# Under-pallet transporter for power transformers

**Who and why**
- Transformer factories move finished units between assembly, test and dispatch. Cranes can't reach every hall, and rails block the floor.
- They need a heavy-duty flat transport AGV that drives under a loaded pallet, lifts it and carries it. An operator steers it by radio.
- The factory's maintenance team looks after it. We expect to build 6 a year.

**Load and pallet**
- Payload 300 t.
- The pallet's underside is flat, at least 6 m x 2.2 m, and bears evenly along the vehicle. Its beams differ in position.
- The underside stands 460 mm above the floor; the tunnel between its feet is 2.7 m wide.
- Raise the pallet at least 50 mm, within 60 s.

**Driving**
- 12 m/min loaded on the level; climb and hold on a 3% ramp.
- Drive in any direction and turn on the spot.
- 1.5 km loaded on one charge, from the plants' 96 V DC chargers.

**Floor and surroundings**
- Indoor concrete, sloping locally up to 20 mm per metre and varying ±20 mm under the vehicle.
- Nothing but the wheels lower than 30 mm above the floor.
- IP54.

**Limits**
- Length 8.5 m, for the transfer bays.
- Empty mass 28 t, for the hall crane.

**Safety and service**
- Stop functions to ISO 13849-1, PL d; a stop button at every corner; safe stop on loss of radio.
- Stop for people in every direction of travel.
- Charge and isolate the vehicle with a load aboard.
- Worn running gear can be changed on site.

**Maker**
- A heavy-vehicle builder with welding, machining, sheet-metal, painting and assembly shops, and regular suppliers of castings, forgings, gears, heat treatment, mouldings, rubber, hydraulics and electronics.

# The design

## What 300 t means under a 460 mm pallet

I allow 25 t for the vehicle, so 325 t stands on the floor. To enter, the deck has to be well under 460 mm; I set 420 lowered and 530 raised. A load plate of 50 mm then leaves 370 mm for wheels, and with 20 mm of air the largest wheel is 350 mm.

On a 3% ramp gravity pulls with 325 t x 9.81 x 0.03 = 96 kN. Rolling resistance, taken as 1.5%, adds 48 kN. The wheels must push with 144 kN.

## Many small wheels in equal modules

Mecanum wheels would give every direction of travel, but 16 of them would put 20 t on one slim roller each. I choose plain wheels in steerable modules.

Eight modules, each with two wheels of two tyres, give 325 / 32 = 10.2 t per tyre. Six would give 13.5 t, and a third more stress in every axle. So there are eight, in two rows of four. The tyres are polyurethane of 60 Shore D; their maker still has to confirm 10.2 t on each.

Each module stands directly under its own load plate, so little of the payload has to travel along the frame. The batteries, hydraulics and controls go into a bay at each end, where doors stay reachable under a pallet.

## Steering with the drive motors

A steering motor and pinion would need room beside the cylinder. Running the two wheels of a module against each other needs none. A module turns ±100° on a crossed-roller ring.

Each wheel has a 3 kW servo motor with 19.1 N m at 1,500 rpm. A 60:1 reducer and a chain on 15 and 28 teeth give 112:1. At 89% efficiency that is 1,900 N m at the wheel, or 10.9 kN at the tyre. Sixteen wheels push with 174 kN against the 144 needed, at 14.7 m/min.

The tyre pairs run 400 mm from the steering axis, so the rated steering torque is 2 x 10.9 x 0.4 = 8.7 kN m. Turning a loaded module at standstill is harder. At a friction of 0.4, scrub takes 2 x 0.4 x 199 kN x 0.25 m / 4 = 10 kN m, and rolling 2.4 more. That needs the motors' peak, which gives 17.4.

The gear motor is 500 mm long and can't sit in line with a wheel, because the cylinder is there. It lies across the module, 332 mm from the axle. The duplex 16B chain pulls 1,900 / 0.113 = 16.8 kN, and twice that at peak, against a breaking load of about 106.

## One cylinder for lift and suspension

Screw jacks would lift, but they would need separate springs to share the load on an uneven floor. A hydraulic cylinder does both. With the load centred, a module's share is 325 t x 9.81 / 8 = 399 kN. A bore of 160 has 20,106 mm², so this takes 198 bar. I work at 220 and set the relief at 250, which is 503 kN.

The barrel hangs between the wheels with its rod pointing up, which saves height. Where the oil presses on it, its wall is thinnest at the pin sockets, 15.7 mm: 25 MPa x 80 / 15.7 = 127 MPa. The 30 mm floor sees 0.75 x 25 x (80 / 30)² = 133 MPa at a sharp corner, which needs a radius and a fatigue sum. Four guide rods of 40 mm carry the steering torque across the 110 mm stroke. Tyre scrub is taken within the rocker, so they bear most when the wheels push against the steering stop. Fully raised, rated torque then puts 8.7 / (4 x 0.118) = 18 kN on each at 120 mm, or 350 MPa, about half the yield of 42CrMo4. Peak torque would double this. Fully lowered, the tray stands 4 mm above the cylinder's gland, with a pocket for the breather. The gland comes tight at any angle, so the breather's hole is marked under the pocket with the gland screwed tight, and drilled afterwards. The cylinders work in four groups of two, levelled by proportional valves and stroke sensors. A load-holding valve sits on each rod.

A full lift takes 8 x 2.21 = 17.7 l, or 53 s at 20 l/min.

## Rocker and stub axles

Barrel and rocker meet in two 80 mm pins, so both wheels follow a cross slope up to 3°, where the cheeks meet the barrel's flats. Fully lowered it is 2°, as the tyres then near the load plate. Each pin carries 200 kN on a bush 40 long, or 62 MPa on bronze.

The rocker is a frame of 70 mm steel. At its corners the beams see 199 x (0.400 - 0.106) / 2 = 29 kN m, or 80 MPa in welds 40 mm deep above and below. The cheeks twist with 199 x (0.400 - 0.141) / 2 = 26 kN m, or 100 MPa of shear; fatigue is still to be worked out. At 48 rockers a year a casting pattern isn't worth having. I weld it from sawn and flame-cut S355, with 40 mm grooves, and bore it afterwards.

The stub axle has 199 kN x 118 mm = 23.5 kN m at the inner bearing's shoulder. On a diameter of 100 that is 239 MPa, so it is 42CrMo4. The 2 mm fillet there more than doubles this, so it must be hardened, which isn't in the model yet, and checked for fatigue.

## The load plate is the hard part

Pallet beams may bear only near a plate's short ends, while the slewing ring pushes up in its middle. At mid-length the hole and the ring's seat leave two full-thickness strips of 85 x 50, with W = 71 cm³.

Held by its end bolts alone, 660 mm from the middle, the plate would see 199 x (0.660 - 0.145) = 102 kN m, over 1,400 MPa. That is more than twice the yield of quenched and tempered 42CrMo4, and the wheels below leave no room for ribs.

So I build both ends in. Ledges of 55 mm are welded into the wheel wells and reach in to radius 552; four M24 bolts pass up through each into the plate. The span drops to 975 mm and the middle moment to 199 x 0.3425² / 0.975 = 24 kN m, or 338 MPa. Quenched and tempered 42CrMo4, with a yield of 650 MPa, has a margin of 1.9; S355 would have none. But this takes ends that can't turn: free ones would leave 199 x 0.3425 = 68 kN m, or 960 MPa. How stiffly the frame holds them has to be worked out before release.

## A frame from plate and bar

Six frames a year call for no dies or castings. Heavy plate is flame, plasma or laser cut, and simple bars are sawn. Cross members and well walls are 100 mm thick, for stiffness: they are to keep the plates' ends from turning. Welding moves everything, so the plates' bolt holes are drilled in the finished frame, in one jig. Lids, doors and bolted panels are laser cut.

## Power, cables and stop circuit

Two 96 V, 314 Ah packs hold 60 kWh. Driving 1.5 km takes 48 kN x 1,500 m = 20 kWh at the tyres, about 27 with losses of a quarter.

Eight twin drives feed the motors. Cables and hoses run in a 44 mm gap between two spine webs, rise at each module, and hang in a loop under the round cover to allow the ±100°. Stop buttons, bumpers, scanners and loss of radio open the contactors, set the wheel brakes and shut the holding valves.

## Building and servicing it

Weld, drill and paint the frame, and build the modules separately. With the frame on stands, bolt the plates on from above and through the ledges from below. Then raise each module and fix it with 18 screws from above. A module comes out the same way. Bays, covers and bumpers follow.

## Check against the brief

- **300 t:** not shown until the load plates and slewing rings are settled. The lift is met by calculation, 198 bar against 220, if the load is centred and bears on all eight plates, and if the tyres' maker confirms their load. Off centre it is to be tested, as 220 bar leaves only 11% in hand, before seal friction: 0.11 x 635 = 70 mm sideways uses it up, so the buyer must name the offset.
- **Pallet:** met by calculation. Fully lowered it has 40 mm of air. The stroke takes this up, lifts the pallet 50 mm and leaves 20 for a module in a dip: 40 + 50 + 20 = 110 mm, in 53 s. With a stroke of 100, such a dip would leave only 40 mm of lift. Width over the stop buttons is 2.41 m, against the tunnel's 2.7.
- **Speed and ramp:** met by calculation, 14.7 m/min and 174 kN against 144. The brakes hold 16 x 25 N m x 112 / 0.175 m = 256 kN.
- **Any direction, turning on the spot:** to be tested, as it uses peak torque.
- **Range and 96 V charging:** met by calculation.
- **Floor:** met by calculation. With the pallet carried 50 mm up, at 510 mm, the lift has 20 mm left upward and 90 downward; 20 mm per metre is 1.1° of rocking. Levelling on the move is to be tested.
- **Floor clearance:** met by calculation on new, unloaded tyres. On a level floor there are 35 mm under the barrels and 45 under the lowered body. Where the floor rises at 20 mm per metre from the front wheels to the bumper, 1.65 m ahead, that is 33 mm, which would leave 12 under the lowered body. So to enter a pallet the operator selects a lift of 18 mm, and the controls let the empty vehicle drive no lower, for 45 + 18 - 33 = 30 mm; the 22 mm of air then left under the pallet, less with deeper bumpers, is to be tested on such a floor. Elsewhere the controls keep the empty vehicle's lift 50 mm up, because at the foot of the 3% ramp the floor rises 1.65 m x 0.03 = 50 mm under the bumper, which leaves 95 - 50 = 45 mm. The drive plates don't rise with it, so their lower edges lie 45 mm up: reaching 0.42 m ahead of an axle, they keep 45 - 0.42 x 30 = 32 mm there, where edges at 40 mm would keep only 27. Tyre squash and wear may take just 2 mm there, so these edges must go higher once the tyres' maker gives both.
- **IP54:** to be tested.
- **Length:** met, 7.70 m over the scanners.
- **Mass:** 25 t estimated; to be weighed.
- **PL d, corner stops, loss of radio:** provided; to be validated.
- **Stopping for people:** missed sideways. Each side has only one optical sensor. Safety scanners at two opposite corners must cover both long sides; how they see past the pallet's feet has to be worked out. Scanners and bumpers guard the ends, which is to be tested, as the scanner stands 28 mm ahead of the bumper. Deeper bumpers must reach past the scanners by the stopping distance, still to be worked out; the length leaves (8.5 - 7.70) / 2 = 0.40 m for it at each end.
- **Charging and isolating under load:** met. Each end has a charging socket, and the isolator is behind a door at one end.
- **Changing running gear:** possible as above, but it needs stands; to be tested.

Some weak spots remain open. Plate bending loads the slewing ring unevenly: its worst rollers may see the equal of 670 kN, against 780 static, an estimate still to be tested. At the relief's 503 kN it grows to 670 x 503 / 399 = 845, so the ring needs more capacity or a stiffer seat, for which height has to be found. The steering stop bears rated torque, not peak, so beyond 95° the drives allow only rated torque toward it; this limit must be made fail-safe, or the stop and the guide rods stronger. The wheels pass the ledges by about 8 mm, to be checked against tolerances and play. The outer ledge bolts stand close to the well walls and are tightened by hand; a tool that gives them full preload has to be found.

The model below doesn't have the side scanners, the deeper bumpers, the radius in the barrels' floors, the axles' hardened fillets or the stronger slewing rings or seats yet, and these hold up its release.

design.py (build123d, millimetres) builds the pieces and their assembly, and ends with product, the parts list, where each made piece names the folder of its shop programs. Its other words: bodies: what moves as one, the first standing still; joins: how the copies of a body hold; joints: a tree, each at 0 in the pose drawn; stops: copies that meet at the end of a range; couples: gears, screws, belts and cables; rolls: how it runs on the floor; cables: drawn only; order: each copy with the way it comes from, and how far; show: about six seconds of the product at work; along: threaded on before the wire is fixed; carries: the load of its use; yearly: how many are made in a year; spec: the ratings, loads, sizes and flows of such a product; drives: what moves each axis; tools: tool points with their payload. Part 1 of 4:

FILE: design.py
"""300 t low-deck transport AGV: eight differential-drive wheel modules with hydraulic lift under a welded deck.
x lies across the vehicle and y along it. It stands 50 mm above its lowest, with all wheels straight ahead."""
import math

from build123d import *


BASE = (Align.CENTER, Align.CENTER, Align.MIN)
HANG = (Align.CENTER, Align.CENTER, Align.MAX)
PITCH = {4: 0.7, 5: 0.8, 6: 1, 8: 1.25, 10: 1.5, 12: 1.75, 16: 2, 20: 2.5, 24: 3, 30: 3.5}  # ISO 261 coarse threads
TAP_DRILL = {4: 3.3, 5: 4.2, 6: 5, 8: 6.8, 10: 8.5, 12: 10.2, 16: 14, 20: 17.5, 24: 21, 30: 26.5}
CLEARANCE = {4: 4.5, 5: 5.5, 6: 6.6, 8: 9, 10: 11, 12: 13.5, 16: 17.5, 20: 22, 24: 26, 30: 33}  # ISO 273 medium
COUNTERBORE = {8: 15, 12: 20, 16: 26, 20: 33, 30: 50}
CAP_HEAD = {4: 7, 5: 8.5, 6: 10, 8: 13, 10: 16, 12: 18, 16: 24, 20: 30, 24: 36, 30: 45}  # ISO 4762
BUTTON_HEAD = {4: 7.6, 5: 9.5, 6: 10.5, 8: 14}  # ISO 7380
PANEL_HOLE = 22.3  # IEC 60947-5-1 mounting hole


def polar(radius, angle):
    return (radius * math.cos(math.radians(angle)), radius * math.sin(math.radians(angle)))


def ring(radius, count, start=0):
    return [polar(radius, start + 360 * k / count) for k in range(count)]


def corners(u, v, centre=(0, 0)):
    return [(centre[0] + a * u, centre[1] + b * v) for a in (-1, 1) for b in (-1, 1)]


# ---- Body
HALF_L, HALF_W = 3750, 1185
SKIRT_Z, DECK_Z, DECK_T = 95, 445, 25
UNDER_Z = DECK_Z - DECK_T
BOTTOM_T = 40
FLOOR_Z = SKIRT_Z + BOTTOM_T  # top of the bottom plate
SIDE_T, END_T, CORNER_T = 25, 20, 12
CORNER, CAP_T = 100, 30  # the corners are cut at 45 degrees under a round cap
ROW, STATION_PITCH = 635, 1440
STATIONS = [(side * ROW, (k - 1.5) * STATION_PITCH) for side in (-1, 1) for k in range(4)]
BAY_Y = 2885  # seam between deck and bay
OPENING = [(335, SKIRT_Z), (335, 250), (318, 340), (270, UNDER_Z)]  # half of a wheel opening: upright, then an arc
WELL_END, WELL_DIAGONAL = 610, 862  # octagonal wheel well
SPINE_GAP, SPINE_T = 44, 25  # hollow spine, the cable duct
SPINE_OUT = SPINE_GAP / 2 + SPINE_T
SPINE_WINDOW = (400, 600, 275, 385)  # from and to along y, low and high
CROSS_T, WELL_T, GUSSET_T, GUSSET_H = 100, 100, 120, 135
CROSS_L = HALF_W - SIDE_T - SPINE_OUT
SPINE_END = 1.5 * STATION_PITCH + WELL_END + CROSS_T

# ---- Module plate; own z = 0 is its top
PLATE_W, PLATE_L, PLATE_T, PLATE_GAP = 790, 1400, 50, 2
PLATE_Z = UNDER_Z + PLATE_T
BOLT_Y, BOLT_PITCH = WELL_END + CROSS_T / 2, 175
BOLT_M, BOLT_L, BOLT_SINK, BOLT_TAP = 30, 60, 31, 48  # the bolts clamp the plate's ends against bending
PLATE_BOLTS = [((k - 1.5) * BOLT_PITCH, end * BOLT_Y) for end in (-1, 1) for k in range(4)]
DOWELS, DOWEL_D, DOWEL_SEAT, DOWEL_L = [(0, -BOLT_Y), (0, BOLT_Y)], 20, 19.97, 40
LIFTING_HOLES, LIFTING_SINK = [(0, -515), (0, 515)], 34
SUNK_HOLES, SUNK_D = [(-280, 215), (280, 215), (280, -235)], 40
FIXTURE_HOLES = [(-360, -470), (360, -470)]
COVER_D, COVER_T, ROOM_D, SEAM = 540, 5, 490, 1
CAP_D, BACKING_D, BACKING_BORE, BACKING_T = 180, 204, 132, 6
COVER_SCREWS, CAP_SCREWS = ring(257, 4, 0), ring(78, 3, 90)
RING_R, RING_SINK = 290, 17
RING_SCREWS = [polar(RING_R, 90 + 18 * k) for k in range(20) if k not in (2, 18)]
CHANNEL_ANGLES, CHANNEL_W = (60, 120), 90
CHANNEL_SCREWS = [(350, 0), (720, 0)]
TROUGH_AT, TROUGH_W, TROUGH_DEPTH = 23, 32, 22  # two troughs under each channel cover
DROP, DROP_R = (585, 665), 645  # where the troughs break through the plate, and where the lines come up

# ---- Ledges: they reach from the cross members up to the wheels' swing, and each plate is built in on two of them
LEDGE_T, LEDGE_R, LEDGE_START, LEDGE_WAY = 55, 552, 400, 100
LEDGE_M, LEDGE_BOLT_L, LEDGE_TAP = 24, 80, 30
LEDGE_INNER, LEDGE_OUTER = (215, 555), {-1: (320, 505), 1: (355, 470)}  # the outer bolts pass the fixture holes at -y and the troughs at +y
LEDGE_HOLES = {end: [(side * x, y) for side in (-1, 1) for x, y in (LEDGE_INNER, outer)] for end, outer in LEDGE_OUTER.items()}
LEDGE_BOLTS = [(x, end * y) for end, points in LEDGE_HOLES.items() for x, y in points]

# ---- Steering
STEER = 100
SEAT_D, SEAT_T, SEAT_SINK, SEAT_STEP = 620, 25, 22, 3
SEAT_Z = UNDER_Z + SEAT_SINK
SEAT_BORE, LUG_R = 400, 135
SLEW_H, SLEW_RING_H, SLEW_BORE, SLEW_RACE = 56, 44.5, 340, 414  # crossed roller slewing ring of the 414 size
SLEW_Z = UNDER_Z - SLEW_H
GEAR_M, RING_TEETH, SENSE_TEETH, BACKLASH = 5, 99, 17, 0.4
OUTER_SCREWS, INNER_SCREWS = ring(227.5, 12, 15), ring(186, 12, 15)
TRAY_D, TRAY_FLAT, TRAY_T, TRAY_RIM = 404, 192, 60, 30
TRAY_Z = SLEW_Z - TRAY_RIM
NOTCH_ANGLES, NOTCH_R, NOTCH_W = (150, 330), 128, 34
STOP_R, STOP_W, STOP_H, STOP_ANGLE = 152, 32, 40, 16  # it bears 57 kN when both wheels run against it
STOP_SCREWS = [polar(STOP_R, side * 10) for side in (-1, 1)]
LUG_ANGLE = STEER + STOP_ANGLE
LOOP_Z = 450  # hose and cables swing at this height, between the lug and the round cover
CENTRE_SENSOR, STROKE_SENSOR, NODE_AT = polar(STOP_R, -LUG_ANGLE), (0, -112), (-118, -10)
NODE_SCREWS = [(NODE_AT[0], NODE_AT[1] + v) for v in (-42, 42)]
ENCODER_Y, ENCODER_D, ENCODER_L, ENCODER_WEB, ARM_W = GEAR_M * (RING_TEETH + SENSE_TEETH) / 2, 58, 46, 8, 84
ENCODER_SCREWS, ENCODER_PILOT = ring(24, 3, 90), 36  # 58 mm clamping flange
SENSE_Z, SENSE_HUB, SENSE_T, SENSE_ROOT = SLEW_Z + 6, 16, 15, 2.5

# ---- Lift
STROKE, RAISED = 110, 50  # 40 of air, 50 of lift and 20 for a dip in the floor; drawn 50 up
BORE, ROD_D, PISTON_H, ROD_SPIGOT = 160, 130, 55, 5
BARREL_Z, BARREL_H, BARREL_FLOOR, BARREL_D, BARREL_FLAT = 35, 235, 30, 296, 100.5
BARREL_TOP = BARREL_Z + BARREL_H
ROD_Z = BARREL_Z + BARREL_FLOOR + RAISED
ROD_L = TRAY_Z + ROD_SPIGOT - ROD_Z
ROD_SCREWS, ROD_SINK, VALVE_HOLE, OIL_WAY = ring(48, 6, 0), 14, 34, 20
BANDS, BAND_W, BAND_ROOT = (4, 36), 15, 155
SEAL_AT, SEAL_W, SEAL_ROOT, SEAL_LIP = 22.5, 10, 140, 1.2  # the seals are drawn free, so much into their mates
GLAND_Z = BARREL_Z + BARREL_FLOOR + PISTON_H + STROKE
GLAND_IN, GLAND_COLLAR, GLAND_D, GLAND_THREAD, GLAND_PITCH = BARREL_TOP - GLAND_Z, 10, 184, 170, 2
GLAND_GROOVES = [(145, 18, 30), (138, 40, 46)]  # rod seal and wiper: root diameter, from, to
GUIDES, GUIDE_D, GUIDE_L, GUIDE_SINK, GUIDE_TAP = corners(72, 94), 40, 220, 46, 26
BUSH_D, BUSH_L, BUSH_FLANGE = 46, 40, 4
VENT_AT, VENT_D, VENT_TAP = (0, 76.5), 3, 8  # the room over the piston breathes through the gland
VENT_POCKET_D, VENT_POCKET = 14, 6  # the breather enters the tray when the lift is down; its hole is marked with the gland screwed tight, then drilled
PORT_THREAD, PORT_PITCH, PORT_TAP = 27, 2, 24  # ISO 6149 port M27 x 2
PORT_MOUTH, PORT_CONE, PORT_ANGLE = 29.4, 3.1, 15  # its cone for the O-ring on the valve's stud: diameter, depth and angle

# ---- Rocker
ROCK = 3
CHEEK_IN, CHEEK_T, CHEEK_L, ROCKER_H = 106, 70, 450, 200
CHEEK_OUT = CHEEK_IN + CHEEK_T
BEAM_IN, BEAM_T, BEAM_BEVEL = 150, 70, 40
PIN_D, PIN_TIP, PIN_FLANGE, PIN_FLANGE_T = 80, 96.5, 136, 10
PIN_SCREWS = ring(53, 3, 90)
SOCKET_D, SOCKET_FACE, PIN_BUSH_L = 85, 138, 40

# ---- Wheel; own z runs along the axle from the middle of the module
WHEEL_D, TYRE_BORE, TYRE_W = 350, 285, 125
AXLE_Z = WHEEL_D / 2
FLANGE_X, FLANGE_D, FLANGE_T, SPIGOT_D, SPIGOT_L = CHEEK_OUT - 1, 196, 32, 100, 20
AXLE_SCREWS, AXLE_SINK_D, AXLE_SINK, CHEEK_SEAT = ring(78, 8, 22.5), 31, 20, FLANGE_D + 8
SHOULDER_D, BEARING_BORE, BEARING_D, BEARING_T, BEARING_CORNER = 120, 100, 150, 32, 2  # taper roller bearing 32020
INNER_BEARING_X, OUTER_BEARING_X = 282, 494  # backs of the cones
NUT_THREAD, NUT_D, NUT_T, AXLE_END = 95, 125, 17, 515  # locknut KM19
HUB_X, HUB_LIP = 272, 3
TYRE_KEY_L = 180  # one DIN 6885 key drives both tyres
RIM_X, RIM_D, RIM_BORE, RIM_T = HUB_X + HUB_LIP + 2 * TYRE_W, 340, 200, 10
HUBCAP_X, HUBCAP_D, HUBCAP_RIM, HUBCAP_BOSS, HUBCAP_T = RIM_X + RIM_T, 278, 8, 230, 20
HUBCAP_SCREWS, SPROCKET_SCREWS, SPROCKET_SINK = ring(128, 12, 15), ring(89, 6, 0), 13

# ---- Chain drive: ISO 606 chain 16B-2
CHAIN_PITCH, ROLLER_D, LINK_H, CHAIN_W, CHAIN_ROWS, TOOTH_W, LINKS = 25.4, 15.88, 21, 68, 31.88, 15.8, 48
WHEEL_TEETH, PINION_TEETH, REDUCTION = 28, 15, 60
TOOTH_LEAD = (8, 2.5)  # height and width of the lead-in at each side of a tip
CHAIN_X, CHAIN_DROP = 234, 6  # the line from the axle to the motor falls by this angle
TEETH_X = (CHAIN_X - (CHAIN_ROWS + TOOTH_W) / 2, CHAIN_X + (CHAIN_ROWS + TOOTH_W) / 2)


def pitch_radius(teeth):
    return CHAIN_PITCH / 2 / math.sin(math.pi / teeth)


def chain_centres():
    """The distance at which the chain closes, and the angle of its runs."""
    centres = LINKS * CHAIN_PITCH / 4
    for _ in range(20):
        lean = math.asin((pitch_radius(WHEEL_TEETH) - pitch_radius(PINION_TEETH)) / centres)
        wrapped = WHEEL_TEETH * (0.5 + lean / math.pi) + PINION_TEETH * (0.5 - lean / math.pi)
        centres = (LINKS - wrapped) * CHAIN_PITCH / 2 / math.cos(lean)
    return centres, math.degrees(lean)


CENTRES, LEAN = chain_centres()
RUN = CENTRES * math.cos(math.radians(LEAN)) / CHAIN_PITCH  # pitches in a straight run
WHEEL_PHASE = 90 - LEAN - CHAIN_DROP
PINION_PHASE = WHEEL_PHASE - (math.ceil(RUN) - RUN) * 360 / PINION_TEETH
MOTOR_AT = polar(CENTRES, -CHAIN_DROP)
DRIVE_T, DRIVE_BOLTS, DRIVE_SLIDE = 20, corners(22, 38, (178, -15)), 8
GEAR_SQUARE, GEAR_PILOT, GEAR_SCREWS, GEAR_L = 180, 160, ring(107.5, 4, 45), 215  # planetary reducer, size 180
SHAFT_D, KEY_W, KEY_H, KEY_L, KEY_SINK = 55, 16, 10, 56, 6  # two square-ended DIN 6885 keys
MOTOR_L, BRAKE_L, FEEDBACK_L = 185, 60, 40
PLUG_AT, PLUG_L, PLUG_D, PLUG_FOOT = -GEAR_L - MOTOR_L + 30, 55, 40, 42
GUARD_R, GUARD_T, GUARD_LEG, GUARD_W, GUARD_GAP = 84, 4, 200, 75, 7
GUARD_POSTS = [(-92, -35), (-92, 35)]  # from the drive sprocket, along the line of centres
LUG_AT, LUG_W, LUG_T, LUG_H = (250, 78), 30, 20, 30

# ---- Outside of the bays; u runs along a wall, heights are from the floor
LID_X, LID_Y, LID_T, LID_LEDGE, LID_R = (55, 1165), (2895, 3652), 8, 38, 12
GASKET_T, GASKET_GAP, SPACER_D = 3, 2, 20  # the foam is squeezed by a third; a lid lands on washers in its gasket
LID_W, LID_L = LID_X[1] - LID_X[0], LID_Y[1] - LID_Y[0]
LID_CENTRES = [(side * sum(LID_X) / 2, -sum(LID_Y) / 2) for side in (-1, 1)]
LID_SCREWS = [(a * (LID_W / 2 - 22), b * (LID_L / 2 - 22)) for a in (-1, 0, 1) for b in (-1, 0, 1) if a or b]
DOOR_U, DOOR_Z, DOOR_T, DOOR_LEDGE, DOOR_GAP = (222, 815), (150, 400), 5, 15, 2
DOOR_W, DOOR_H = DOOR_U[1] - DOOR_U[0], DOOR_Z[1] - DOOR_Z[0]
DOOR_CENTRES = [(side * sum(DOOR_U) / 2, sum(DOOR_Z) / 2) for side in (-1, 1)]
HINGE_Z, HINGE_H, LEAF_W, LEAF_T, LEAF_SCREWS = (207, 337), 55, 28, 6, [(18, -16), (18, 16)]
HANDLE_AT, HANDLE_SCREWS = (-275, 305), [(0, -45), (0, -100)]
LOCK_AT, LOCK_SCREWS, BOLT_THROW, LATCH_DEPTH = (765, 330), [(-60, 20), (-470, 20)], 25, END_T + 0.1
PANEL_T, PAN_T = 3, 2
POCKET_U, POCKET_W, POCKET_RIM = 987, 176, 17
POCKET_H, POCKET_DEPTH, POCKETS = 108, 40, [(-POCKET_U, 364), (-122, 364), (POCKET_U, 364)]
PORT_H, PORT_DEPTH, PORT_AT, BLANK_AT = 140, 80, (-POCKET_U, 232), (POCKET_U, 232)
POCKET_SCREWS, PORT_SCREWS = [corners(POCKET_W / 2 - 8, high / 2 - 8) for high in (POCKET_H, PORT_H)]
CHARGER_SCREWS, CHARGER_HOLE = [(-35, 0), (35, 0)], 32
EYE_AT, EYE_SIZE, EYE_D = (8, 325), (76, 104), 34
EYE_SCREWS = corners(30, 44)
SCANNER_AT, SCANNER_W, SCANNER_H, SCANNER_L, HOOD_L = (0, 212), 78, 86, 92, 80
SCANNER_LEAD, SCANNER_HOLE = (0, -15), 22
HOOD_SCREWS, HOOD_SIDE_SCREWS = [(-22, 22), (22, 22)], [(-27, 20), (-27, 66)]
BUMPER_Z, BUMPER_TAPER, BUMPER_CAP = SKIRT_Z + 18, 5, 5
RAIL_L, RAIL_SCREWS = 2320, [(k - 2.5) * 440 for k in range(6)]
BUMPER_LEAD, LEAD_HOLE = -100, 7  # where the switch strip's lead goes in
LEAD_WAY, LEAD_WELL, LEAD_WELL_AT, LEAD_WELL_DEPTH = 12, 30, 38, 25  # it comes up into the bay through two blind holes that meet
LEAD_WELLS = [(way * BUMPER_LEAD, way * (LEAD_WELL_AT - HALF_L)) for way in (1, -1)]
RAIL_SECTION = [(-7, 0), (7, 0), (10, 8), (-10, 8)]  # dovetail
STRIP_T, STRIP_Z, BAY_STRIP_Z, STRIP_SEAM = 5, (377, 442), (362, 442), 1690
STRIP_HIGH, STRIP_LOW, SKIRT_STRIP_U = 431, 393, 190
MID_STRIP_SCREWS = [(side * u, z) for side in (-1, 1) for u, z in [*((u, STRIP_HIGH) for u in (140, 700, 745, 1300, 1580)), *((u, STRIP_LOW) for u in (SKIRT_STRIP_U, STATION_PITCH - SKIRT_STRIP_U, STATION_PITCH + SKIRT_STRIP_U))]]
END_STRIP_SCREWS = [*((u, STRIP_HIGH) for u in (1740, 2075, 2120, 2440, 2770)), (2490, STRIP_LOW), (2820, STRIP_LOW)]
BAY_STRIP_SCREWS = [(u, z) for u in (2945, 3245, 3550) for z in (378, 410)]
SKIRT_PANEL = ((-40, 228), (600, 260))  # centre and size
END_PANEL = ((2732, 228), (376, 260))
SIDE_COVERS = [((3132, 245), (116, 140)), ((3406, 256), (212, 118))]
SLOT_PLATE, SLOT_SIZE, SLOT_SCREWS = ((3246, 256), (96, 118)), (28, 70), [(0, -45), (0, 45)]
FLUSH_AT, FLUSH_SIZE, FLUSH_SCREWS = (3400, 152), (112, 74), [(-49, 0), (49, 0)]
STOP_PLATE, STOP_AT, LAMP_AT, CUP_D, CUP_DEPTH = ((3587, 270), (96, 174)), (0, 40), (0, -37), 68, 22
AERIAL_U, AERIAL_OUT, AERIAL_Z, AERIAL_L, FOOT_T = 8, 24, 165, 190, 10
AERIAL_GUARD, AERIAL_SCREWS, GLAND_AT = (AERIAL_U, 305), [(0, -20), (0, 20)], (42, 195)

# ---- Inside of the bays: centre, then length, width and height, and where the feet are screwed down
DRIVES, DRIVE_SIZE = [(x, -3290) for x in (-270, -160, 160, 270)], (84, 230, 200)
DUCT_X, DUCT_TOP, DUCT_PITCH = 10, 340, 18  # two columns of lines in the spine, four rows to a station
DUCT_LINES, TRUNK_LINES = (13, 8, 14, 14), ((358, 6), (195, 10), (174, 17), (150, 18))  # diameters; heights and diameters of the lines from bay to bay
BATTERIES, BATTERY_SIZE = [(x, 3290) for x in (-765, 765)], (700, 580, 265)
TANK_AT, TANK_SIZE = (-900, -3130), (400, 320, 230)
PUMP_AT, PUMP_SIZE = (-800, -3490), (300, 170, 200)
FILTER_AT, FILTER_SIZE = (-540, -3040), (110, 110, 240)
ACCUMULATOR_AT, ACCUMULATOR_SIZE = (-540, -3250), (140, 140, 260)
MANIFOLD_AT, MANIFOLD_SIZE = (-270, -3525), (220, 90, 130)
POWER_AT, POWER_SIZE = (255, -3525), (250, 110, 150)
FOOT, FOOT_H = 24, 6
CONTROL_AT, CONTROL_W, CONTROL_H, CONTROL_FOOT, CONTROL_T = (770, -3330), 640, 260, 70, 5
CONTROL_FEET = [(u, 45) for u in (-280, 0, 280)]
CONTROLS = {"PLC": ((-215, 185), (150, 100, 75)), "Safety controller": ((-40, 185), (110, 100, 110)), "Radio receiver": ((120, 185), (120, 100, 55)), "Converter": ((-190, 75), (200, 80, 70))}
BOARD_AT, BOARD_SIZE, BOARD_T, STANDOFF = (100, 75), (130, 80), 1.6, 10
BOARD_HOLES, FUSE_AT = corners(59, 34), (-32.75, -12)
SAFETY_NODE, SAFETY_NODE_SIZE = (135, 270), (90, 130, 40)


def feet(size, centre=(0, 0)):
    return corners(size[0] / 2 - 14, size[1] / 2 + FOOT / 2, centre)


def ears(size, centre=(0, 0)):
    return [(centre[0] + side * (size[0] / 2 + 8), centre[1]) for side in (-1, 1)]


def panel_screws(panel, centred=False):
    (centre, (wide, high)) = panel
    inset = 20 if wide > 300 else 8
    return corners(wide / 2 - inset, high / 2 - inset, (0, 0) if centred else centre)


def shifted(points, centre):
    return [(centre[0] + u, centre[1] + v) for u, v in points]


def both_ends(points):
    return [(way * x, way * y) for way in (1, -1) for x, y in points]


# ---- Where things lie: the far end and the right side are the near end and the left side, turned round
ENDS = [Rot(0, 0, 0), Rot(0, 0, 180)]
FRONT = Plane.XZ.offset(HALF_L)
LEFT = Plane((-HALF_W, 0, 0), x_dir=(0, -1, 0), z_dir=(-1, 0, 0))
UNIT_FEET = [
    *both_ends([p for at in DRIVES for p in feet(DRIVE_SIZE, at)[::3]] + feet(MANIFOLD_SIZE, MANIFOLD_AT)[::3] + feet(POWER_SIZE, POWER_AT)[::3]),
    *(p for at in BATTERIES for p in feet(BATTERY_SIZE, at)), *feet(TANK_SIZE, TANK_AT), *feet(PUMP_SIZE, PUMP_AT),
    *feet(FILTER_SIZE, FILTER_AT)[::3], *feet(ACCUMULATOR_SIZE, ACCUMULATOR_AT)[::3],
]
FLOOR_SCREWS = UNIT_FEET + shifted(CONTROL_FEET, CONTROL_AT)


# ---- Features that many pieces share
def on(plane, points):
    return Locations(*[plane.location * Pos(*p) for p in points])


def level(z):
    return Plane.XY.offset(z)


def underside(z):
    """Looks down, with x kept and y turned round."""
    return Plane((0, 0, z), x_dir=(1, 0, 0), z_dir=(0, 0, -1))


def tapped(size, depth=None):
    Hole(size / 2, depth)
    if depth:
        Hole(TAP_DRILL[size] / 2, depth + math.ceil(3 * PITCH[size]))


def clearance(size, depth=None):
    Hole(CLEARANCE[size] / 2, depth)


def counterbored(size, sink):
    CounterBoreHole(CLEARANCE[size] / 2, COUNTERBORE[size] / 2, sink)


def countersunk(size):
    CounterSinkHole(CLEARANCE[size] / 2, 1.12 * size, counter_sink_angle=90)


def contour(steps):
    """The (radius, z) corners of a turned face from rows of (diameter, z); a third number chamfers that corner."""
    points = [Vector(d / 2, z) for d, z, *_ in steps]
    out = []
    for k, point in enumerate(points):
        if len(steps[k]) == 2:
            out.append(point)
        else:
            out += [point + (other - point).normalized() * steps[k][2] for other in (points[k - 1], points[(k + 1) % len(points)])]
    return [(p.X, p.Y) for p in out]


def half_section(outside, inside=None):
    """The face that is revolved about z: both lists run from low z to high z."""
    inside = inside or [(0, outside[0][1]), (0, outside[-1][1])]
    return Plane.XZ * Face(Wire.make_polygon(contour(outside + inside[::-1])))


def groove(root, top, start, end):
    with Locations((0, 0, start)):
        add(tube(max(root, top), min(root, top), end - start), mode=Mode.SUBTRACT)


def tube(outside, inside, length, start=0):
    with BuildPart() as piece:
        with BuildSketch(level(start)):
            Circle(outside / 2)
            Circle(inside / 2, mode=Mode.SUBTRACT)
        extrude(amount=length)
    return piece.part


def gear_outline(teeth, phase):
    """Involute teeth of 20 degrees; a tooth points along phase."""
    pitch = GEAR_M * teeth / 2
    base, root, tip = pitch * math.cos(math.radians(20)), pitch - 1.25 * GEAR_M, pitch + GEAR_M
    involute = lambda r: math.degrees(math.tan(math.acos(base / r)) - math.acos(base / r))
    half = lambda r: 90 / teeth - math.degrees(BACKLASH / 2 / pitch) + involute(pitch) - involute(max(r, base))
    start = max(root, base)
    radii = [start, (2 * start + tip) / 3, tip]
    edges = []
    for k in range(teeth):
        at = phase + 360 * k / teeth
        for side in (-1, 1):
            edges.append(Edge.make_three_point_arc(*[polar(r, at + side * half(r)) for r in radii]))
            if start > root:
                edges.append(Edge.make_line(polar(root, at + side * half(root)), polar(start, at + side * half(start))))
        edges.append(Edge.make_three_point_arc(*[polar(tip, at + side * half(tip)) for side in (-1, 0, 1)]))
        edges.append(Edge.make_three_point_arc(*[polar(root, at + turn) for turn in (half(root), 180 / teeth, 360 / teeth - half(root))]))
    return Face(Wire(edges))


def tip_diameter(teeth):
    return round(2 * pitch_radius(teeth) + 0.7 * ROLLER_D)


def tooth_gap(teeth):
    """One ISO 606 tooth gap on +x: its seat and flank radii, and the points floor, end of seat, middle of flank, end of flank."""
    seat, flank, pitch = 0.51 * ROLLER_D, 0.12 * ROLLER_D * (teeth + 2), pitch_radius(teeth)
    span = 70 - 45 / teeth
    end, centre = [Vector(pitch, 0) + Vector(polar(r, 180 - span)) for r in (seat, seat + flank)]
    reach = tip_diameter(teeth) / 2 + 0.5
    turn = math.atan2(centre.Y, centre.X) - math.acos((centre.length ** 2 + reach ** 2 - flank ** 2) / (2 * centre.length * reach))
    tip = Vector(polar(reach, math.degrees(turn)))
    middle = centre + ((end + tip) / 2 - centre).normalized() * flank
    return seat, flank, [(pitch - seat, 0), *((p.X, p.Y) for p in (end, middle, tip))]


def tooth_gaps(teeth):
    floor, end, middle, tip = tooth_gap(teeth)[2]
    below = lambda p: (p[0], -p[1])
    with BuildSketch() as gap:
        with BuildLine():
            ThreePointArc(end, floor, below(end))
            ThreePointArc(below(end), below(middle), below(tip))
            Polyline(below(tip), (tip[0] + 3, -tip[1]), (tip[0] + 3, tip[1]), tip)
            ThreePointArc(tip, middle, end)
        make_face()
    with BuildSketch() as gaps:
        with PolarLocations(0, teeth):
            add(gap.sketch)
    return gaps.sketch


def channel(wide, leg, long, thick):
    """A bent U, outside sizes: its back lies on z = 0, its legs rise along z at both ends of x. Inside radius: one thickness."""
    with BuildPart() as piece:
        with BuildSketch(Plane.XZ):
            with Locations((0, leg)):
                RectangleRounded(wide, 2 * leg, 2 * thick)
                RectangleRounded(wide - 2 * thick, 2 * (leg - thick), thick, mode=Mode.SUBTRACT)
                Rectangle(2 * wide, 2 * leg, align=(Align.CENTER, Align.MIN), mode=Mode.SUBTRACT)
        extrude(amount=long / 2, both=True)
    return piece.part


def cover_plate(size, screws, thick=PANEL_T, screw=5, window=None):
    with BuildPart() as piece:
        with BuildSketch():
            RectangleRounded(*size, 4)
            if window:
                RectangleRounded(*window, 3, mode=Mode.SUBTRACT)
        extrude(amount=thick)
        with Locations(*screws):
            clearance(screw)
    return piece.part


# ---- Frame. Walls are drawn from outside: own x along the wall, y up, the outer face on z = 0
def make_bottom_plate():
    inner, outer = SPINE_OUT + 2 - ROW, HALF_W - SIDE_T - ROW
    half = [(inner, WELL_DIAGONAL + inner), (WELL_END - WELL_DIAGONAL, WELL_END), (WELL_DIAGONAL - WELL_END, WELL_END), (outer + 10, WELL_DIAGONAL - outer - 10)]
    with BuildPart() as plate:
        with BuildSketch():
            Rectangle(2 * (HALF_W - SIDE_T), 2 * HALF_L)
            with Locations((0, CORNER / 2 - HALF_L), (0, HALF_L - CORNER / 2)):
                Rectangle(2 * HALF_W, CORNER)
            with Locations(*[Pos(x, y) * Rot(0, 0, 180 * (x < 0)) for x, y in STATIONS]):
                Polygon(*[(u, -v) for u, v in half], *half[::-1], align=None, mode=Mode.SUBTRACT)
            with Locations(*corners(HALF_W - SIDE_T, HALF_L - CORNER)):  # reliefs for the side walls' square edges
                Circle(4, mode=Mode.SUBTRACT)
        extrude(amount=BOTTOM_T)
        with on(level(BOTTOM_T), FLOOR_SCREWS):
            tapped(10, 20)
        for turn in ENDS:
            with on(Plane(turn * FRONT.location), [(u, BUMPER_Z - SKIRT_Z) for u in RAIL_SCREWS]):
                tapped(6, 14)
            with on(Plane(turn * FRONT.location), [(BUMPER_LEAD, BUMPER_Z - SKIRT_Z)]):
                Hole(LEAD_WAY / 2, LEAD_WELL_AT)
        with on(level(BOTTOM_T), LEAD_WELLS):
            Hole(LEAD_WELL / 2, LEAD_WELL_DEPTH)
        with on(level(BOTTOM_T - LEAD_WELL_DEPTH), LEAD_WELLS):  # the drill's point
            Cone(0, LEAD_WELL / 2, 0.3 * LEAD_WELL, align=HANG, mode=Mode.SUBTRACT)
    return plate.part


def make_spine_web():
    start, end, low, high = SPINE_WINDOW
    with BuildPart() as web:
        with BuildSketch():
            with Locations((0, (FLOOR_Z + UNDER_Z) / 2)):
                Rectangle(2 * SPINE_END, UNDER_Z - FLOOR_Z)
            with Locations(*[(y + (start + end) / 2, (low + high) / 2) for _, y in STATIONS[:4]]):
                RectangleRounded(end - start, high - low, 20, mode=Mode.SUBTRACT)
        extrude(amount=SPINE_T)
    return web.part


def make_cross_member():
    """Own x from the middle of the module, outward; it carries one short edge of a module plate."""
    with BuildPart() as member:
        with Locations((SPINE_OUT - ROW, FLOOR_Z)):
            Box(CROSS_L, UNDER_Z - FLOOR_Z, CROSS_T, align=(Align.MIN, Align.MIN, Align.CENTER))
        top = Plane((0, UNDER_Z, 0), x_dir=(1, 0, 0), z_dir=(0, 1, 0))
        with on(top, [(x, 0) for x, _ in PLATE_BOLTS[:4]]):
            tapped(BOLT_M, BOLT_TAP)
        with Locations(top):
            Hole(DOWEL_SEAT / 2, DOWEL_L / 2)
    return member.part


def mitred_bar(long, thick, high):
    """Its long or short face lies on y = 0, as thick is positive or negative."""
    with BuildPart() as bar:
        with BuildSketch():
            Polygon((-long / 2, 0), (long / 2, 0), (long / 2 - thick, thick), (thick - long / 2, thick), align=None)
        extrude(amount=high)
    return bar.part


WELL_L = (WELL_END + HALF_W - SIDE_T - ROW - WELL_DIAGONAL) * math.sqrt(2)
GUSSET_L = (WELL_END + ROW - SPINE_OUT - WELL_DIAGONAL) * math.sqrt(2)
CORNER_L, CORNER_H = CORNER * math.sqrt(2), UNDER_Z - CAP_T - FLOOR_Z


def make_well_wall():
    return mitred_bar(WELL_L, WELL_T, UNDER_Z - FLOOR_Z)


def make_gusset():
    return mitred_bar(GUSSET_L, GUSSET_T, GUSSET_H)


def plate_ledge(end):
    """Own origin on the steering axis, x outward and y toward its cross member. It lies between spine web and well wall."""
    spine = SPINE_OUT - ROW
    with BuildPart() as ledge:
        with BuildSketch():
            Polygon((spine, LEDGE_START), (WELL_DIAGONAL - LEDGE_START, LEDGE_START), (WELL_DIAGONAL - WELL_END, WELL_END), (spine, WELL_END), align=None)
            Circle(LEDGE_R, mode=Mode.SUBTRACT)
            if end > 0:  # way for the module's cables and hose
                x, y = polar(DROP_R, CHANNEL_ANGLES[1])
                SlotCenterPoint((x, WELL_END), (x, y), LEDGE_WAY, mode=Mode.SUBTRACT)
        extrude(amount=LEDGE_T / 2, both=True)
        with Locations(*LEDGE_HOLES[end]):
            clearance(LEDGE_M)
    return ledge.part


def make_near_ledge():
    return plate_ledge(-1)


def make_far_ledge():
    return plate_ledge(1)


def make_corner_panel():
    return mitred_bar(CORNER_L, CORNER_T, CORNER_H)


def make_aerial_panel():
    with BuildPart() as panel:
        add(make_corner_panel())
        face = Plane((0, 0, -FLOOR_Z), x_dir=(1, 0, 0), z_dir=(0, -1, 0))
        with on(face, shifted(AERIAL_SCREWS, AERIAL_GUARD)):
            tapped(5)
        with on(face, [GLAND_AT]):
            tapped(16)
    return panel.part


def make_corner_cap():
    """The round band over a corner panel; own origin at the centre of its arc."""
    with BuildPart() as cap:
        with BuildSketch():
            Circle(CORNER)
            Rectangle(CORNER, CORNER, align=Align.MAX, mode=Mode.INTERSECT)
            Circle(CORNER / 2, mode=Mode.SUBTRACT)
        extrude(amount=CAP_T)
    return cap.part


def make_deck():
    with BuildPart() as deck:
        with BuildSketch():
            Rectangle(2 * HALF_W, 2 * BAY_Y)
            with Locations(*STATIONS):
                Rectangle(PLATE_W + 2 * PLATE_GAP, PLATE_L + 2 * PLATE_GAP, mode=Mode.SUBTRACT)
        extrude(amount=DECK_T)
        screws = MID_STRIP_SCREWS + [(side * u, z) for side in (-1, 1) for u, z in END_STRIP_SCREWS]
        for turn in ENDS:
            with on(Plane(turn * LEFT.location), [(u, z - UNDER_Z) for u, z in screws if z > UNDER_Z]):
                tapped(6, 13)
    return deck.part


def make_bay_rim():
    """Own z = 0 is its top; x and y are the vehicle's."""
    with BuildPart() as rim:
        with BuildSketch() as outline:
            with Locations((0, -(HALF_L + BAY_Y) / 2)):
                Rectangle(2 * HALF_W, HALF_L - BAY_Y)
            fillet(outline.vertices().group_by(Axis.Y)[0], CORNER)
            with Locations(*LID_CENTRES):
                RectangleRounded(LID_W - 2 * LID_LEDGE, LID_L - 2 * LID_LEDGE, 20, mode=Mode.SUBTRACT)
        extrude(amount=-DECK_T)
        with BuildSketch():
            with Locations(*LID_CENTRES):
                RectangleRounded(LID_W, LID_L, LID_R)
        extrude(amount=-LID_T - GASKET_GAP, mode=Mode.SUBTRACT)
        with Locations(*[p for at in LID_CENTRES for p in shifted(LID_SCREWS, at)]):
            tapped(10)
    return rim.part


def wall_outline(start, end, arches):
    """A side wall from start to end, less the wheel openings about arches."""
    with BuildSketch() as outline:
        with Locations(((start + end) / 2, (SKIRT_Z + UNDER_Z) / 2)):
            Rectangle(abs(end - start), UNDER_Z - SKIRT_Z)
        for centre in arches:
            with BuildLine():
                left, right = [[(centre + side * u, z) for u, z in OPENING] for side in (-1, 1)]
                Polyline(left[1], left[0], right[0], right[1])
                ThreePointArc(*right[1:])
                Line(right[-1], left[-1])
                ThreePointArc(*left[1:])
            make_face(mode=Mode.SUBTRACT)
    return outline.sketch


def make_skirt():
    with BuildPart() as skirt:
        extrude(wall_outline(-STATION_PITCH / 2, STATION_PITCH / 2, (-STATION_PITCH / 2, STATION_PITCH / 2)), -SIDE_T, dir=(0, 0, 1))
        with Locations(*[(u, SKIRT_PANEL[0][1]) for u in (-185, 185)]):  # hand holes into the corner cells
            Hole(45)
        with Locations(*panel_screws(SKIRT_PANEL), (-SKIRT_STRIP_U, STRIP_LOW), (SKIRT_STRIP_U, STRIP_LOW)):
            tapped(6, 13)
    return skirt.part


def bay_side(way):
    """From the last wheel opening to the corner, toward +x or -x."""
    mirrored = lambda points: [(way * u, z) for u, z in points]
    with BuildPart() as wall:
        extrude(wall_outline(way * 1.5 * STATION_PITCH, way * (HALF_L - CORNER), [way * 1.5 * STATION_PITCH]), -SIDE_T, dir=(0, 0, 1))
        with BuildSketch():
            with Locations(*mirrored([STOP_PLATE[0]])):
                SlotCenterToCenter(2 * STOP_AT[1], CUP_D + 4, rotation=90)
            with Locations(*mirrored([(END_PANEL[0][0] - 60, END_PANEL[0][1])])):  # hand hole
                Circle(45)
        extrude(amount=-SIDE_T, mode=Mode.SUBTRACT)
        with Locations(*mirrored(panel_screws(END_PANEL) + BAY_STRIP_SCREWS + END_STRIP_SCREWS[-2:])):
            tapped(6, 13)
        with Locations(*mirrored(panel_screws(STOP_PLATE))):
            tapped(5, 12)
    return wall.part


def make_bay_side():
    return bay_side(-1)


def make_service_side():
    with BuildPart() as wall:
        add(bay_side(1))
        with BuildSketch():
            for centre, (wide, high) in SIDE_COVERS:
                with Locations(centre):
                    RectangleRounded(wide - 44, high - 44, 10)
            with Locations(SLOT_PLATE[0]):
                RectangleRounded(40, 108, 5)
            with Locations(FLUSH_AT):
                RectangleRounded(82, 56, 5)
        extrude(amount=-SIDE_T, mode=Mode.SUBTRACT)
        with Locations(*[p for panel in (*SIDE_COVERS, SLOT_PLATE) for p in panel_screws(panel)], *shifted(FLUSH_SCREWS, FLUSH_AT)):
            tapped(5, 12)
    return wall.part


def hinge_screws(side, leaf):
    """On the wall (leaf 1) or on the door (leaf -1)."""
    return [(side * (DOOR_U[1] + leaf * u), z + v) for z in HINGE_Z for u, v in LEAF_SCREWS]


def pan_size(high):
    return (POCKET_W - 2 * POCKET_RIM + 2, high - 2 * POCKET_RIM + 2)


POCKET_FRAME_SCREWS = [p for at in POCKETS for p in shifted(POCKET_SCREWS, at)] + shifted(PORT_SCREWS, PORT_AT) + shifted(PORT_SCREWS, BLANK_AT)


def make_end_wall():
    with BuildPart() as wall:
        with BuildSketch():
            with Locations((0, (FLOOR_Z + UNDER_Z) / 2)):
                Rectangle(2 * (HALF_W - CORNER), UNDER_Z - FLOOR_Z)
            with Locations(*DOOR_CENTRES):
                RectangleRounded(DOOR_W - 2 * DOOR_LEDGE, DOOR_H - 2 * DOOR_LEDGE, 10, mode=Mode.SUBTRACT)
            for high, centres in ((POCKET_H, POCKETS), (PORT_H, [PORT_AT, BLANK_AT])):
                with Locations(*centres):
                    RectangleRounded(*[size + 2 for size in pan_size(high)], 2, mode=Mode.SUBTRACT)
            with Locations(*shifted([SCANNER_LEAD], SCANNER_AT)):
                Circle(SCANNER_HOLE / 2, mode=Mode.SUBTRACT)
        extrude(amount=-END_T)
        with BuildSketch():
            with Locations(*DOOR_CENTRES):
                RectangleRounded(DOOR_W, DOOR_H, LID_R)
        extrude(amount=-DOOR_T - GASKET_GAP, mode=Mode.SUBTRACT)
        with Locations(*POCKET_FRAME_SCREWS, *shifted(EYE_SCREWS, EYE_AT), *hinge_screws(-1, 1), *hinge_screws(1, 1), *shifted(HOOD_SCREWS, SCANNER_AT)):
            tapped(5, 11)
        with on(underside(-END_T), [(u, -z) for u, z in ears(SAFETY_NODE_SIZE, SAFETY_NODE)]):
            tapped(5, 11)
        with Locations(EYE_AT):
            Hole(9)  # M18 x 1 for the distance sensor
    return wall.part


# ---- Lids, doors and fittings
def make_lid():
    with BuildPart() as lid:
        with BuildSketch():
            RectangleRounded(LID_W - 2 * DOOR_GAP, LID_L - 2 * DOOR_GAP, LID_R - DOOR_GAP)
        extrude(amount=-LID_T)
        with Locations(*LID_SCREWS):
            countersunk(10)
    return lid.part


def gasket(wide, high, ledge, screws=()):
    with BuildPart() as seal:
        with BuildSketch():
            RectangleRounded(wide - 2 * DOOR_GAP, high - 2 * DOOR_GAP, LID_R - DOOR_GAP)
            RectangleRounded(wide - 2 * ledge, high - 2 * ledge, 10, mode=Mode.SUBTRACT)
        extrude(amount=GASKET_T)
        if screws:
            with Locations(*screws):
                Hole(SPACER_D / 2)
    return seal.part


def make_lid_gasket():
    return gasket(LID_W, LID_L, LID_LEDGE, LID_SCREWS)


def make_door_gasket():
    return gasket(DOOR_W, DOOR_H, DOOR_LEDGE)


def door(side):
    with BuildPart() as leaf:
        with BuildSketch():
            with Locations(DOOR_CENTRES[side > 0]):
                RectangleRounded(DOOR_W - 2 * DOOR_GAP, DOOR_H - 2 * DOOR_GAP, LID_R - DOOR_GAP)
        extrude(amount=-DOOR_T)
        with Locations(*hinge_screws(side, -1)):
            tapped(5)
        with Locations(LOCK_AT if side > 0 else HANDLE_AT):
            Hole(PANEL_HOLE / 2)
        with Locations(*(shifted(LOCK_SCREWS, LOCK_AT) if side > 0 else shifted(HANDLE_SCREWS, HANDLE_AT))):
            tapped(5) if side > 0 else clearance(5)
    return leaf.part


def make_left_door():
    return door(-1)


def make_right_door():
    return door(1)


def pocket_frame(high, screws):
    return cover_plate((POCKET_W, high), screws, window=[size - 2 * PAN_T for size in pan_size(high)])


def pocket_pan(high, depth):
    """A folded pan; own z = 0 is the back of its floor."""
    wide, high = pan_size(high)
    with BuildPart() as pan:
        add(channel(wide, depth, high - 5 * PAN_T, PAN_T))
        add(channel(high, depth, wide - 5 * PAN_T, PAN_T), rotation=(0, 0, 90))
    return pan.part


def make_pocket_frame():
    return pocket_frame(POCKET_H, POCKET_SCREWS)


def make_pocket_pan():
    return pocket_pan(POCKET_H, POCKET_DEPTH)


def make_port_frame():
    return pocket_frame(PORT_H, PORT_SCREWS)


def make_port_pan():
    with BuildPart() as pan:
        add(pocket_pan(PORT_H, PORT_DEPTH))
        with Locations(*CHARGER_SCREWS):
            clearance(5)
        Hole(CHARGER_HOLE / 2)
    return pan.part


def make_blank_plate():
    return cover_plate((POCKET_W, PORT_H), PORT_SCREWS)


def make_sensor_plate():
    with BuildPart() as plate:
        add(cover_plate(EYE_SIZE, EYE_SCREWS))
        Hole(EYE_D / 2)
    return plate.part


def make_skirt_panel():
    return cover_plate(SKIRT_PANEL[1], panel_screws(SKIRT_PANEL, True), screw=6)


def make_end_panel():
    return cover_plate(END_PANEL[1], panel_screws(END_PANEL, True), screw=6)


def make_small_cover():
    return cover_plate(SIDE_COVERS[0][1], panel_screws(SIDE_COVERS[0], True))


def make_long_cover():
    return cover_plate(SIDE_COVERS[1][1], panel_screws(SIDE_COVERS[1], True))


def make_slot_plate():
    return cover_plate(SLOT_PLATE[1], panel_screws(SLOT_PLATE, True) + SLOT_SCREWS, window=SLOT_SIZE)


def make_stop_plate():
    with BuildPart() as plate:
        add(cover_plate(STOP_PLATE[1], panel_screws(STOP_PLATE, True)))
        with Locations(STOP_AT):
            Hole(CUP_D / 2 - PANEL_T)
        with Locations(LAMP_AT):
            Hole(PANEL_HOLE / 2)
    return plate.part


CUP_OUT = [(CUP_D, 0), (CUP_D, CUP_DEPTH)]
CUP_IN = [(PANEL_HOLE, 0), (PANEL_HOLE, PANEL_T), (CUP_D - 2 * PANEL_T, PANEL_T), (CUP_D - 2 * PANEL_T, CUP_DEPTH)]


def make_stop_cup():
    with BuildPart() as cup:
        revolve(half_section(CUP_OUT, CUP_IN), Axis.Z)
    return cup.part


def edge_strip(start, end, heights, screws):
    with BuildPart() as strip:
        with BuildSketch():
            with Locations(((start + end) / 2, sum(heights) / 2)):
                RectangleRounded(end - start - 4, heights[1] - heights[0], 8)
        extrude(amount=STRIP_T)
        with Locations(*screws):
            clearance(6)
    return strip.part


def make_middle_strip():
    return edge_strip(-STRIP_SEAM, STRIP_SEAM, STRIP_Z, MID_STRIP_SCREWS)


def make_end_strip():
    return edge_strip(STRIP_SEAM, BAY_Y - 8, STRIP_Z, END_STRIP_SCREWS)


def make_bay_strip():
    return edge_strip(BAY_Y - 4, HALF_L - CORNER + 2, BAY_STRIP_Z, BAY_STRIP_SCREWS)


HOOD_W = SCANNER_W + 2 * PANEL_T + 0.1
HOOD_WINDOW = (14, 38, 26)  # its middle's height, its height, and where it starts

def make_scanner_guard():
    middle, high, start = HOOD_WINDOW
    with BuildPart() as guard:
        add(channel(HOOD_W, HOOD_L, SCANNER_H, PANEL_T))
        with BuildSketch(Plane.YZ):
            with Locations((middle, start + HOOD_L / 2)):
                RectangleRounded(high, HOOD_L, 5)
        extrude(amount=HOOD_W, both=True, mode=Mode.SUBTRACT)
        with on(Plane.YZ, HOOD_SIDE_SCREWS):
            clearance(5)
        with on(level(PANEL_T), HOOD_SCREWS):
            clearance(5)
        with Locations(SCANNER_LEAD):
            Hole(SCANNER_HOLE / 2)
    return guard.part


AERIAL_GUARD_SIZE = (50, 36, 64)


def make_aerial_guard():
    with BuildPart() as guard:
        add(channel(*AERIAL_GUARD_SIZE, PANEL_T))
        with Locations(*AERIAL_SCREWS):
            clearance(5)
    return guard.part


def make_aerial_foot():
    with BuildPart() as foot:
        with BuildSketch():
            Circle(20)
            Rectangle(40, AERIAL_OUT, align=(Align.CENTER, Align.MIN))
        extrude(amount=-FOOT_T)
        tapped(10)
    return foot.part


BUMPER_SECTION = [(-18, 60), (-18, 0), (18, 0), (4, 64)]  # own x up, y outward
BUMPER_CHAMBER = [(-12, 60), (-12, 13), (12, 13), (-1, 62)]
BUMPER_FLANK, BUMPER_NOSE, CHAMBER_NOSE = 155, 11.5, 6


def bumper_face(points, nose):
    """A flat underside and back, a sloping flank and a round nose."""
    with BuildSketch() as face:
        with BuildLine():
            Polyline(*points[:3])
            RadiusArc(points[2], points[3], -BUMPER_FLANK)
            RadiusArc(points[3], points[0], -nose)
        make_face()
    return face.sketch


def bumper_profile():
    with BuildSketch() as profile:
        add(bumper_face(BUMPER_SECTION, BUMPER_NOSE))
        add(bumper_face(BUMPER_CHAMBER, CHAMBER_NOSE), mode=Mode.SUBTRACT)
        Polygon(*RAIL_SECTION, align=None, mode=Mode.SUBTRACT)  # the dovetail grips the rail
    return profile.sketch


def make_bumper():
    with BuildPart() as bumper:
        extrude(bumper_profile(), amount=HALF_W, both=True)
        for end in (-1, 1):
            split(bisect_by=Plane((0, 0, end * HALF_W), z_dir=(0, *polar(1, end * (90 - BUMPER_TAPER)))), keep=Keep.BOTTOM)
        with Locations(Plane((0, RAIL_SECTION[2][1], BUMPER_LEAD), z_dir=(0, -1, 0))):
            Hole(LEAD_HOLE / 2, 7)
    return bumper.part


def make_bumper_cap():
    with BuildPart() as cap:
        extrude(bumper_face(BUMPER_SECTION, BUMPER_NOSE), amount=BUMPER_CAP / 2, both=True)
    return cap.part


def make_bumper_rail():
    with BuildPart() as rail:
        with BuildSketch():
            Polygon(*RAIL_SECTION, align=None)
        extrude(amount=RAIL_L / 2, both=True)
        with on(Plane((0, RAIL_SECTION[2][1], 0), x_dir=(0, 0, 1), z_dir=(0, 1, 0)), [(u, 0) for u in RAIL_SCREWS]):
            countersunk(6)
        with Locations(Plane((0, 0, BUMPER_LEAD), z_dir=(0, -1, 0))):
            Hole(LEAD_HOLE / 2)
    return rail.part


def control_screws():
    return [p for centre, size in CONTROLS.values() for p in ears(size, centre)]


def make_control_panel():
    """Own z = 0 is its face, y up from the bay's floor; the foot points backward."""
    with BuildPart() as panel:
        with BuildSketch(Plane.YZ) as section:
            Polygon((0, 0), (0, -CONTROL_FOOT), (CONTROL_T, -CONTROL_FOOT), (CONTROL_T, -CONTROL_T), (CONTROL_H, -CONTROL_T), (CONTROL_H, 0), align=None)
            fillet(section.vertices().sort_by_distance((0, 0, 0))[0], 2 * CONTROL_T)
            fillet(section.vertices().sort_by_distance((CONTROL_T, -CONTROL_T, 0))[0], CONTROL_T)
        extrude(amount=CONTROL_W / 2, both=True)
        with on(Plane.XZ, [(u, -v) for u, v in CONTROL_FEET]):
            clearance(10, 2 * CONTROL_T)
        with Locations(*control_screws()):
            Hole(2.5, CONTROL_T)
        with Locations(*shifted(BOARD_HOLES, BOARD_AT)):
            Hole(2, CONTROL_T)
    return panel.part


def make_stop_board():
    with BuildPart() as board:
        with BuildSketch():
            Rectangle(*BOARD_SIZE)
        extrude(amount=BOARD_T)
        with Locations(*BOARD_HOLES):
            Hole(2.15)
        with Locations(FUSE_AT):  # the fuse holder's peg
            Hole(1.35)
    return board.part


# ---- Module plate and its covers
def channel_outline(angle, inset):
    """The channel from the round cover to the plate's corner."""
    with BuildSketch() as outline:
        Rectangle(PLATE_L, CHANNEL_W - 2 * inset, rotation=angle, align=(Align.MIN, Align.CENTER))
        Rectangle(PLATE_W, PLATE_L, mode=Mode.INTERSECT)
        Circle(COVER_D / 2 - 10 if inset == 0 else COVER_D / 2, mode=Mode.SUBTRACT)
    return outline.sketch


def along(angle, points):
    return [tuple(Vector(u, v).rotate(Axis.Z, angle))[:2] for u, v in points]


def make_module_plate():
    with BuildPart() as plate:
        Box(PLATE_W, PLATE_L, PLATE_T, align=HANG)
        CounterBoreHole(ROOM_D / 2, COVER_D / 2, COVER_T)
        with Locations(underside(-PLATE_T)):  # seat for the slewing ring
            Hole(SEAT_D / 2, SEAT_SINK)
        for angle in CHANNEL_ANGLES:
            extrude(channel_outline(angle, 0), -COVER_T, dir=(0, 0, 1), mode=Mode.SUBTRACT)
            for start, depth in ((ROOM_D / 2 - 40, TROUGH_DEPTH), (DROP[0], PLATE_T)):
                with BuildSketch():
                    with Locations(*along(angle, [((start + DROP[1]) / 2, side * TROUGH_AT) for side in (-1, 1)])):
                        SlotOverall(DROP[1] - start, TROUGH_W, rotation=angle)
                extrude(amount=-depth, mode=Mode.SUBTRACT)
            with on(level(-COVER_T), along(angle, CHANNEL_SCREWS)):
                tapped(6, 11)
        with on(level(-COVER_T), COVER_SCREWS):
            tapped(6, 11)
        with Locations(*PLATE_BOLTS):
            counterbored(BOLT_M, BOLT_SINK)
        with Locations(*RING_SCREWS):
            counterbored(16, RING_SINK)
        with Locations(*LIFTING_HOLES):
            CounterSinkHole(12, LIFTING_SINK / 2, counter_sink_angle=90)  # M24 for lifting eyes
        with Locations(*SUNK_HOLES):
            CounterBoreHole(CLEARANCE[16] / 2, SUNK_D / 2, COVER_T)
        with Locations(*FIXTURE_HOLES):
            tapped(16, 24)
        with on(underside(-PLATE_T), DOWELS):
            Hole(DOWEL_D / 2 + 0.02, DOWEL_L / 2 + 2)
        with on(underside(-PLATE_T), [(x, -y) for x, y in LEDGE_BOLTS]):  # blind threads for the ledges' bolts
            tapped(LEDGE_M, LEDGE_TAP)
    return plate.part


def make_round_cover():
    with BuildPart() as cover:
        Cylinder(COVER_D / 2 - SEAM, COVER_T, align=HANG)
        Hole(CAP_D / 2)
        with Locations(*COVER_SCREWS):
            countersunk(6)
    return cover.part


def make_backing_ring():
    with BuildPart() as backing:
        add(tube(BACKING_D, BACKING_BORE, -BACKING_T))
        with Locations(*CAP_SCREWS):
            tapped(6)
    return backing.part


def make_centre_cap():
    with BuildPart() as cap:
        Cylinder(CAP_D / 2 - 2 * SEAM, COVER_T, align=HANG)
        with Locations(*CAP_SCREWS):
            countersunk(6)
    return cap.part


def channel_cover(angle):
    with BuildPart() as cover:
        extrude(channel_outline(angle, SEAM), -COVER_T, dir=(0, 0, 1))
        with Locations(*along(angle, CHANNEL_SCREWS)):
            countersunk(6)
    return cover.part


def make_right_channel_cover():
    return channel_cover(CHANNEL_ANGLES[0])


def make_left_channel_cover():
    return channel_cover(CHANNEL_ANGLES[1])


# ---- Steering
SEAT_GROOVE = (SLEW_RACE + 2, GEAR_M * (RING_TEETH + 2) + 9)  # inside and outside diameter; the inner wall pilots the outer ring


def make_slewing_seat():
    """Own z = 0 is its top. The ends of the lug in its bore stop the steering."""
    with BuildPart() as seat:
        with BuildSketch():
            Circle(SEAT_D / 2 - 0.1)
            Circle(LUG_R, mode=Mode.SUBTRACT)
            with BuildLine():
                CenterArc((0, 0), SEAT_BORE / 2, -LUG_ANGLE, 2 * LUG_ANGLE)
                Polyline(polar(SEAT_BORE / 2, LUG_ANGLE), (0, 0), polar(SEAT_BORE / 2, -LUG_ANGLE))
            make_face(mode=Mode.SUBTRACT)
        extrude(amount=-SEAT_T)
        groove(SEAT_GROOVE[0] - 0.1, SEAT_GROOVE[1], -SEAT_T, SEAT_STEP - SEAT_T)
        with Locations(*RING_SCREWS):
            tapped(16)
        with Locations(*OUTER_SCREWS):
            countersunk(12)
    return seat.part


def tray_outline():
    with BuildSketch() as outline:
        Circle(TRAY_D / 2)
        Rectangle(2 * TRAY_FLAT, TRAY_D, mode=Mode.INTERSECT)
        SlotCenterPoint((0, ENCODER_Y / 2), (0, ENCODER_Y), ARM_W)
        fillet([v for v in outline.vertices() if abs(v.X) < ARM_W and 0 < v.Y < TRAY_D / 2], 16)
    return outline.sketch


def make_tray():
    """Own z = 0 is its underside."""
    with BuildPart() as tray:
        extrude(tray_outline(), TRAY_RIM, dir=(0, 0, 1))
        Cylinder(SLEW_BORE / 2 - 0.03, TRAY_T, align=BASE)
        with BuildSketch():
            for angle in NOTCH_ANGLES:  # cable ways
                SlotCenterPoint(polar(NOTCH_R + 60, angle), polar(NOTCH_R, angle), NOTCH_W)
        extrude(amount=TRAY_T, mode=Mode.SUBTRACT)
        Hole(ROD_D / 2 + 0.02, ROD_SPIGOT)
        Hole(VALVE_HOLE / 2)
        with Locations(*GUIDES):
            Hole(GUIDE_D / 2, GUIDE_SINK)
        with Locations(VENT_AT):
            Hole(VENT_POCKET_D / 2, VENT_POCKET)
        with on(level(TRAY_T), GUIDES):
            countersunk(12)
        with on(level(TRAY_T), ROD_SCREWS):
            counterbored(12, ROD_SINK)
        with Locations(*INNER_SCREWS):
            tapped(12)
        with Locations((0, ENCODER_Y)):
            Hole(ENCODER_D / 2 + 1, TRAY_RIM - ENCODER_WEB)
            Hole(ENCODER_PILOT / 2 + 0.02)
            with Locations(*ENCODER_SCREWS):
                clearance(4)
        with on(level(TRAY_T), [(STOP_R, 0)]):
            Hole(DOWEL_SEAT / 2, DOWEL_L / 2)
        with on(level(TRAY_T), STOP_SCREWS):
            tapped(12, 24)
        with on(level(TRAY_T), NODE_SCREWS):
            tapped(5, 12)
        with Locations(STROKE_SENSOR, CENTRE_SENSOR):
            Hole(9)  # M18 x 1
    return tray.part


def make_stop_block():
    """Own origin on the steering axis. Its ends meet the lug's faces flat; a dowel takes the shear."""
    with BuildPart() as block:
        with BuildSketch(Plane.XZ):
            with Locations((STOP_R, STOP_H / 2)):
                Rectangle(STOP_W, STOP_H)
        revolve(axis=Axis.Z, revolution_arc=STOP_ANGLE)
        mirror(about=Plane.XZ)
        with on(level(STOP_H), STOP_SCREWS):
            countersunk(12)
        with on(underside(0), [(STOP_R, 0)]):
            Hole(DOWEL_D / 2 + 0.01, DOWEL_L / 2 + 1)
    return block.part


SENSE_OUT = [(30, 0, 0.5), (30, SENSE_HUB), (GEAR_M * (SENSE_TEETH + 2), SENSE_HUB), (GEAR_M * (SENSE_TEETH + 2), SENSE_HUB + SENSE_T)]
SENSE_IN = [(10, 0), (10, SENSE_HUB + SENSE_T)]


def make_encoder_pinion():
    with BuildPart() as pinion:
        revolve(half_section(SENSE_OUT[:2], [SENSE_IN[0], (10, SENSE_HUB)]), Axis.Z)
        with BuildSketch(level(SENSE_HUB)) as teeth:
            add(gear_outline(SENSE_TEETH, 0))
            fillet([v for v in teeth.vertices() if math.hypot(v.X, v.Y) < GEAR_M * (SENSE_TEETH / 2 - 1.2)], SENSE_ROOT)
        extrude(amount=SENSE_T, dir=(0, 0, 1))
        Hole(5)
        with Locations(Plane((-10, 0, SENSE_HUB / 2), z_dir=(-1, 0, 0))):
            Hole(3, 7)
    return pinion.part


# ---- Lift cylinder; own z = 0 is each piece's lower end
ROD_OUT = [(BORE - 0.6, 0, 1), (BORE - 0.6, PISTON_H, 1), (ROD_D - 0.04, PISTON_H), (ROD_D - 0.04, ROD_L, 2)]
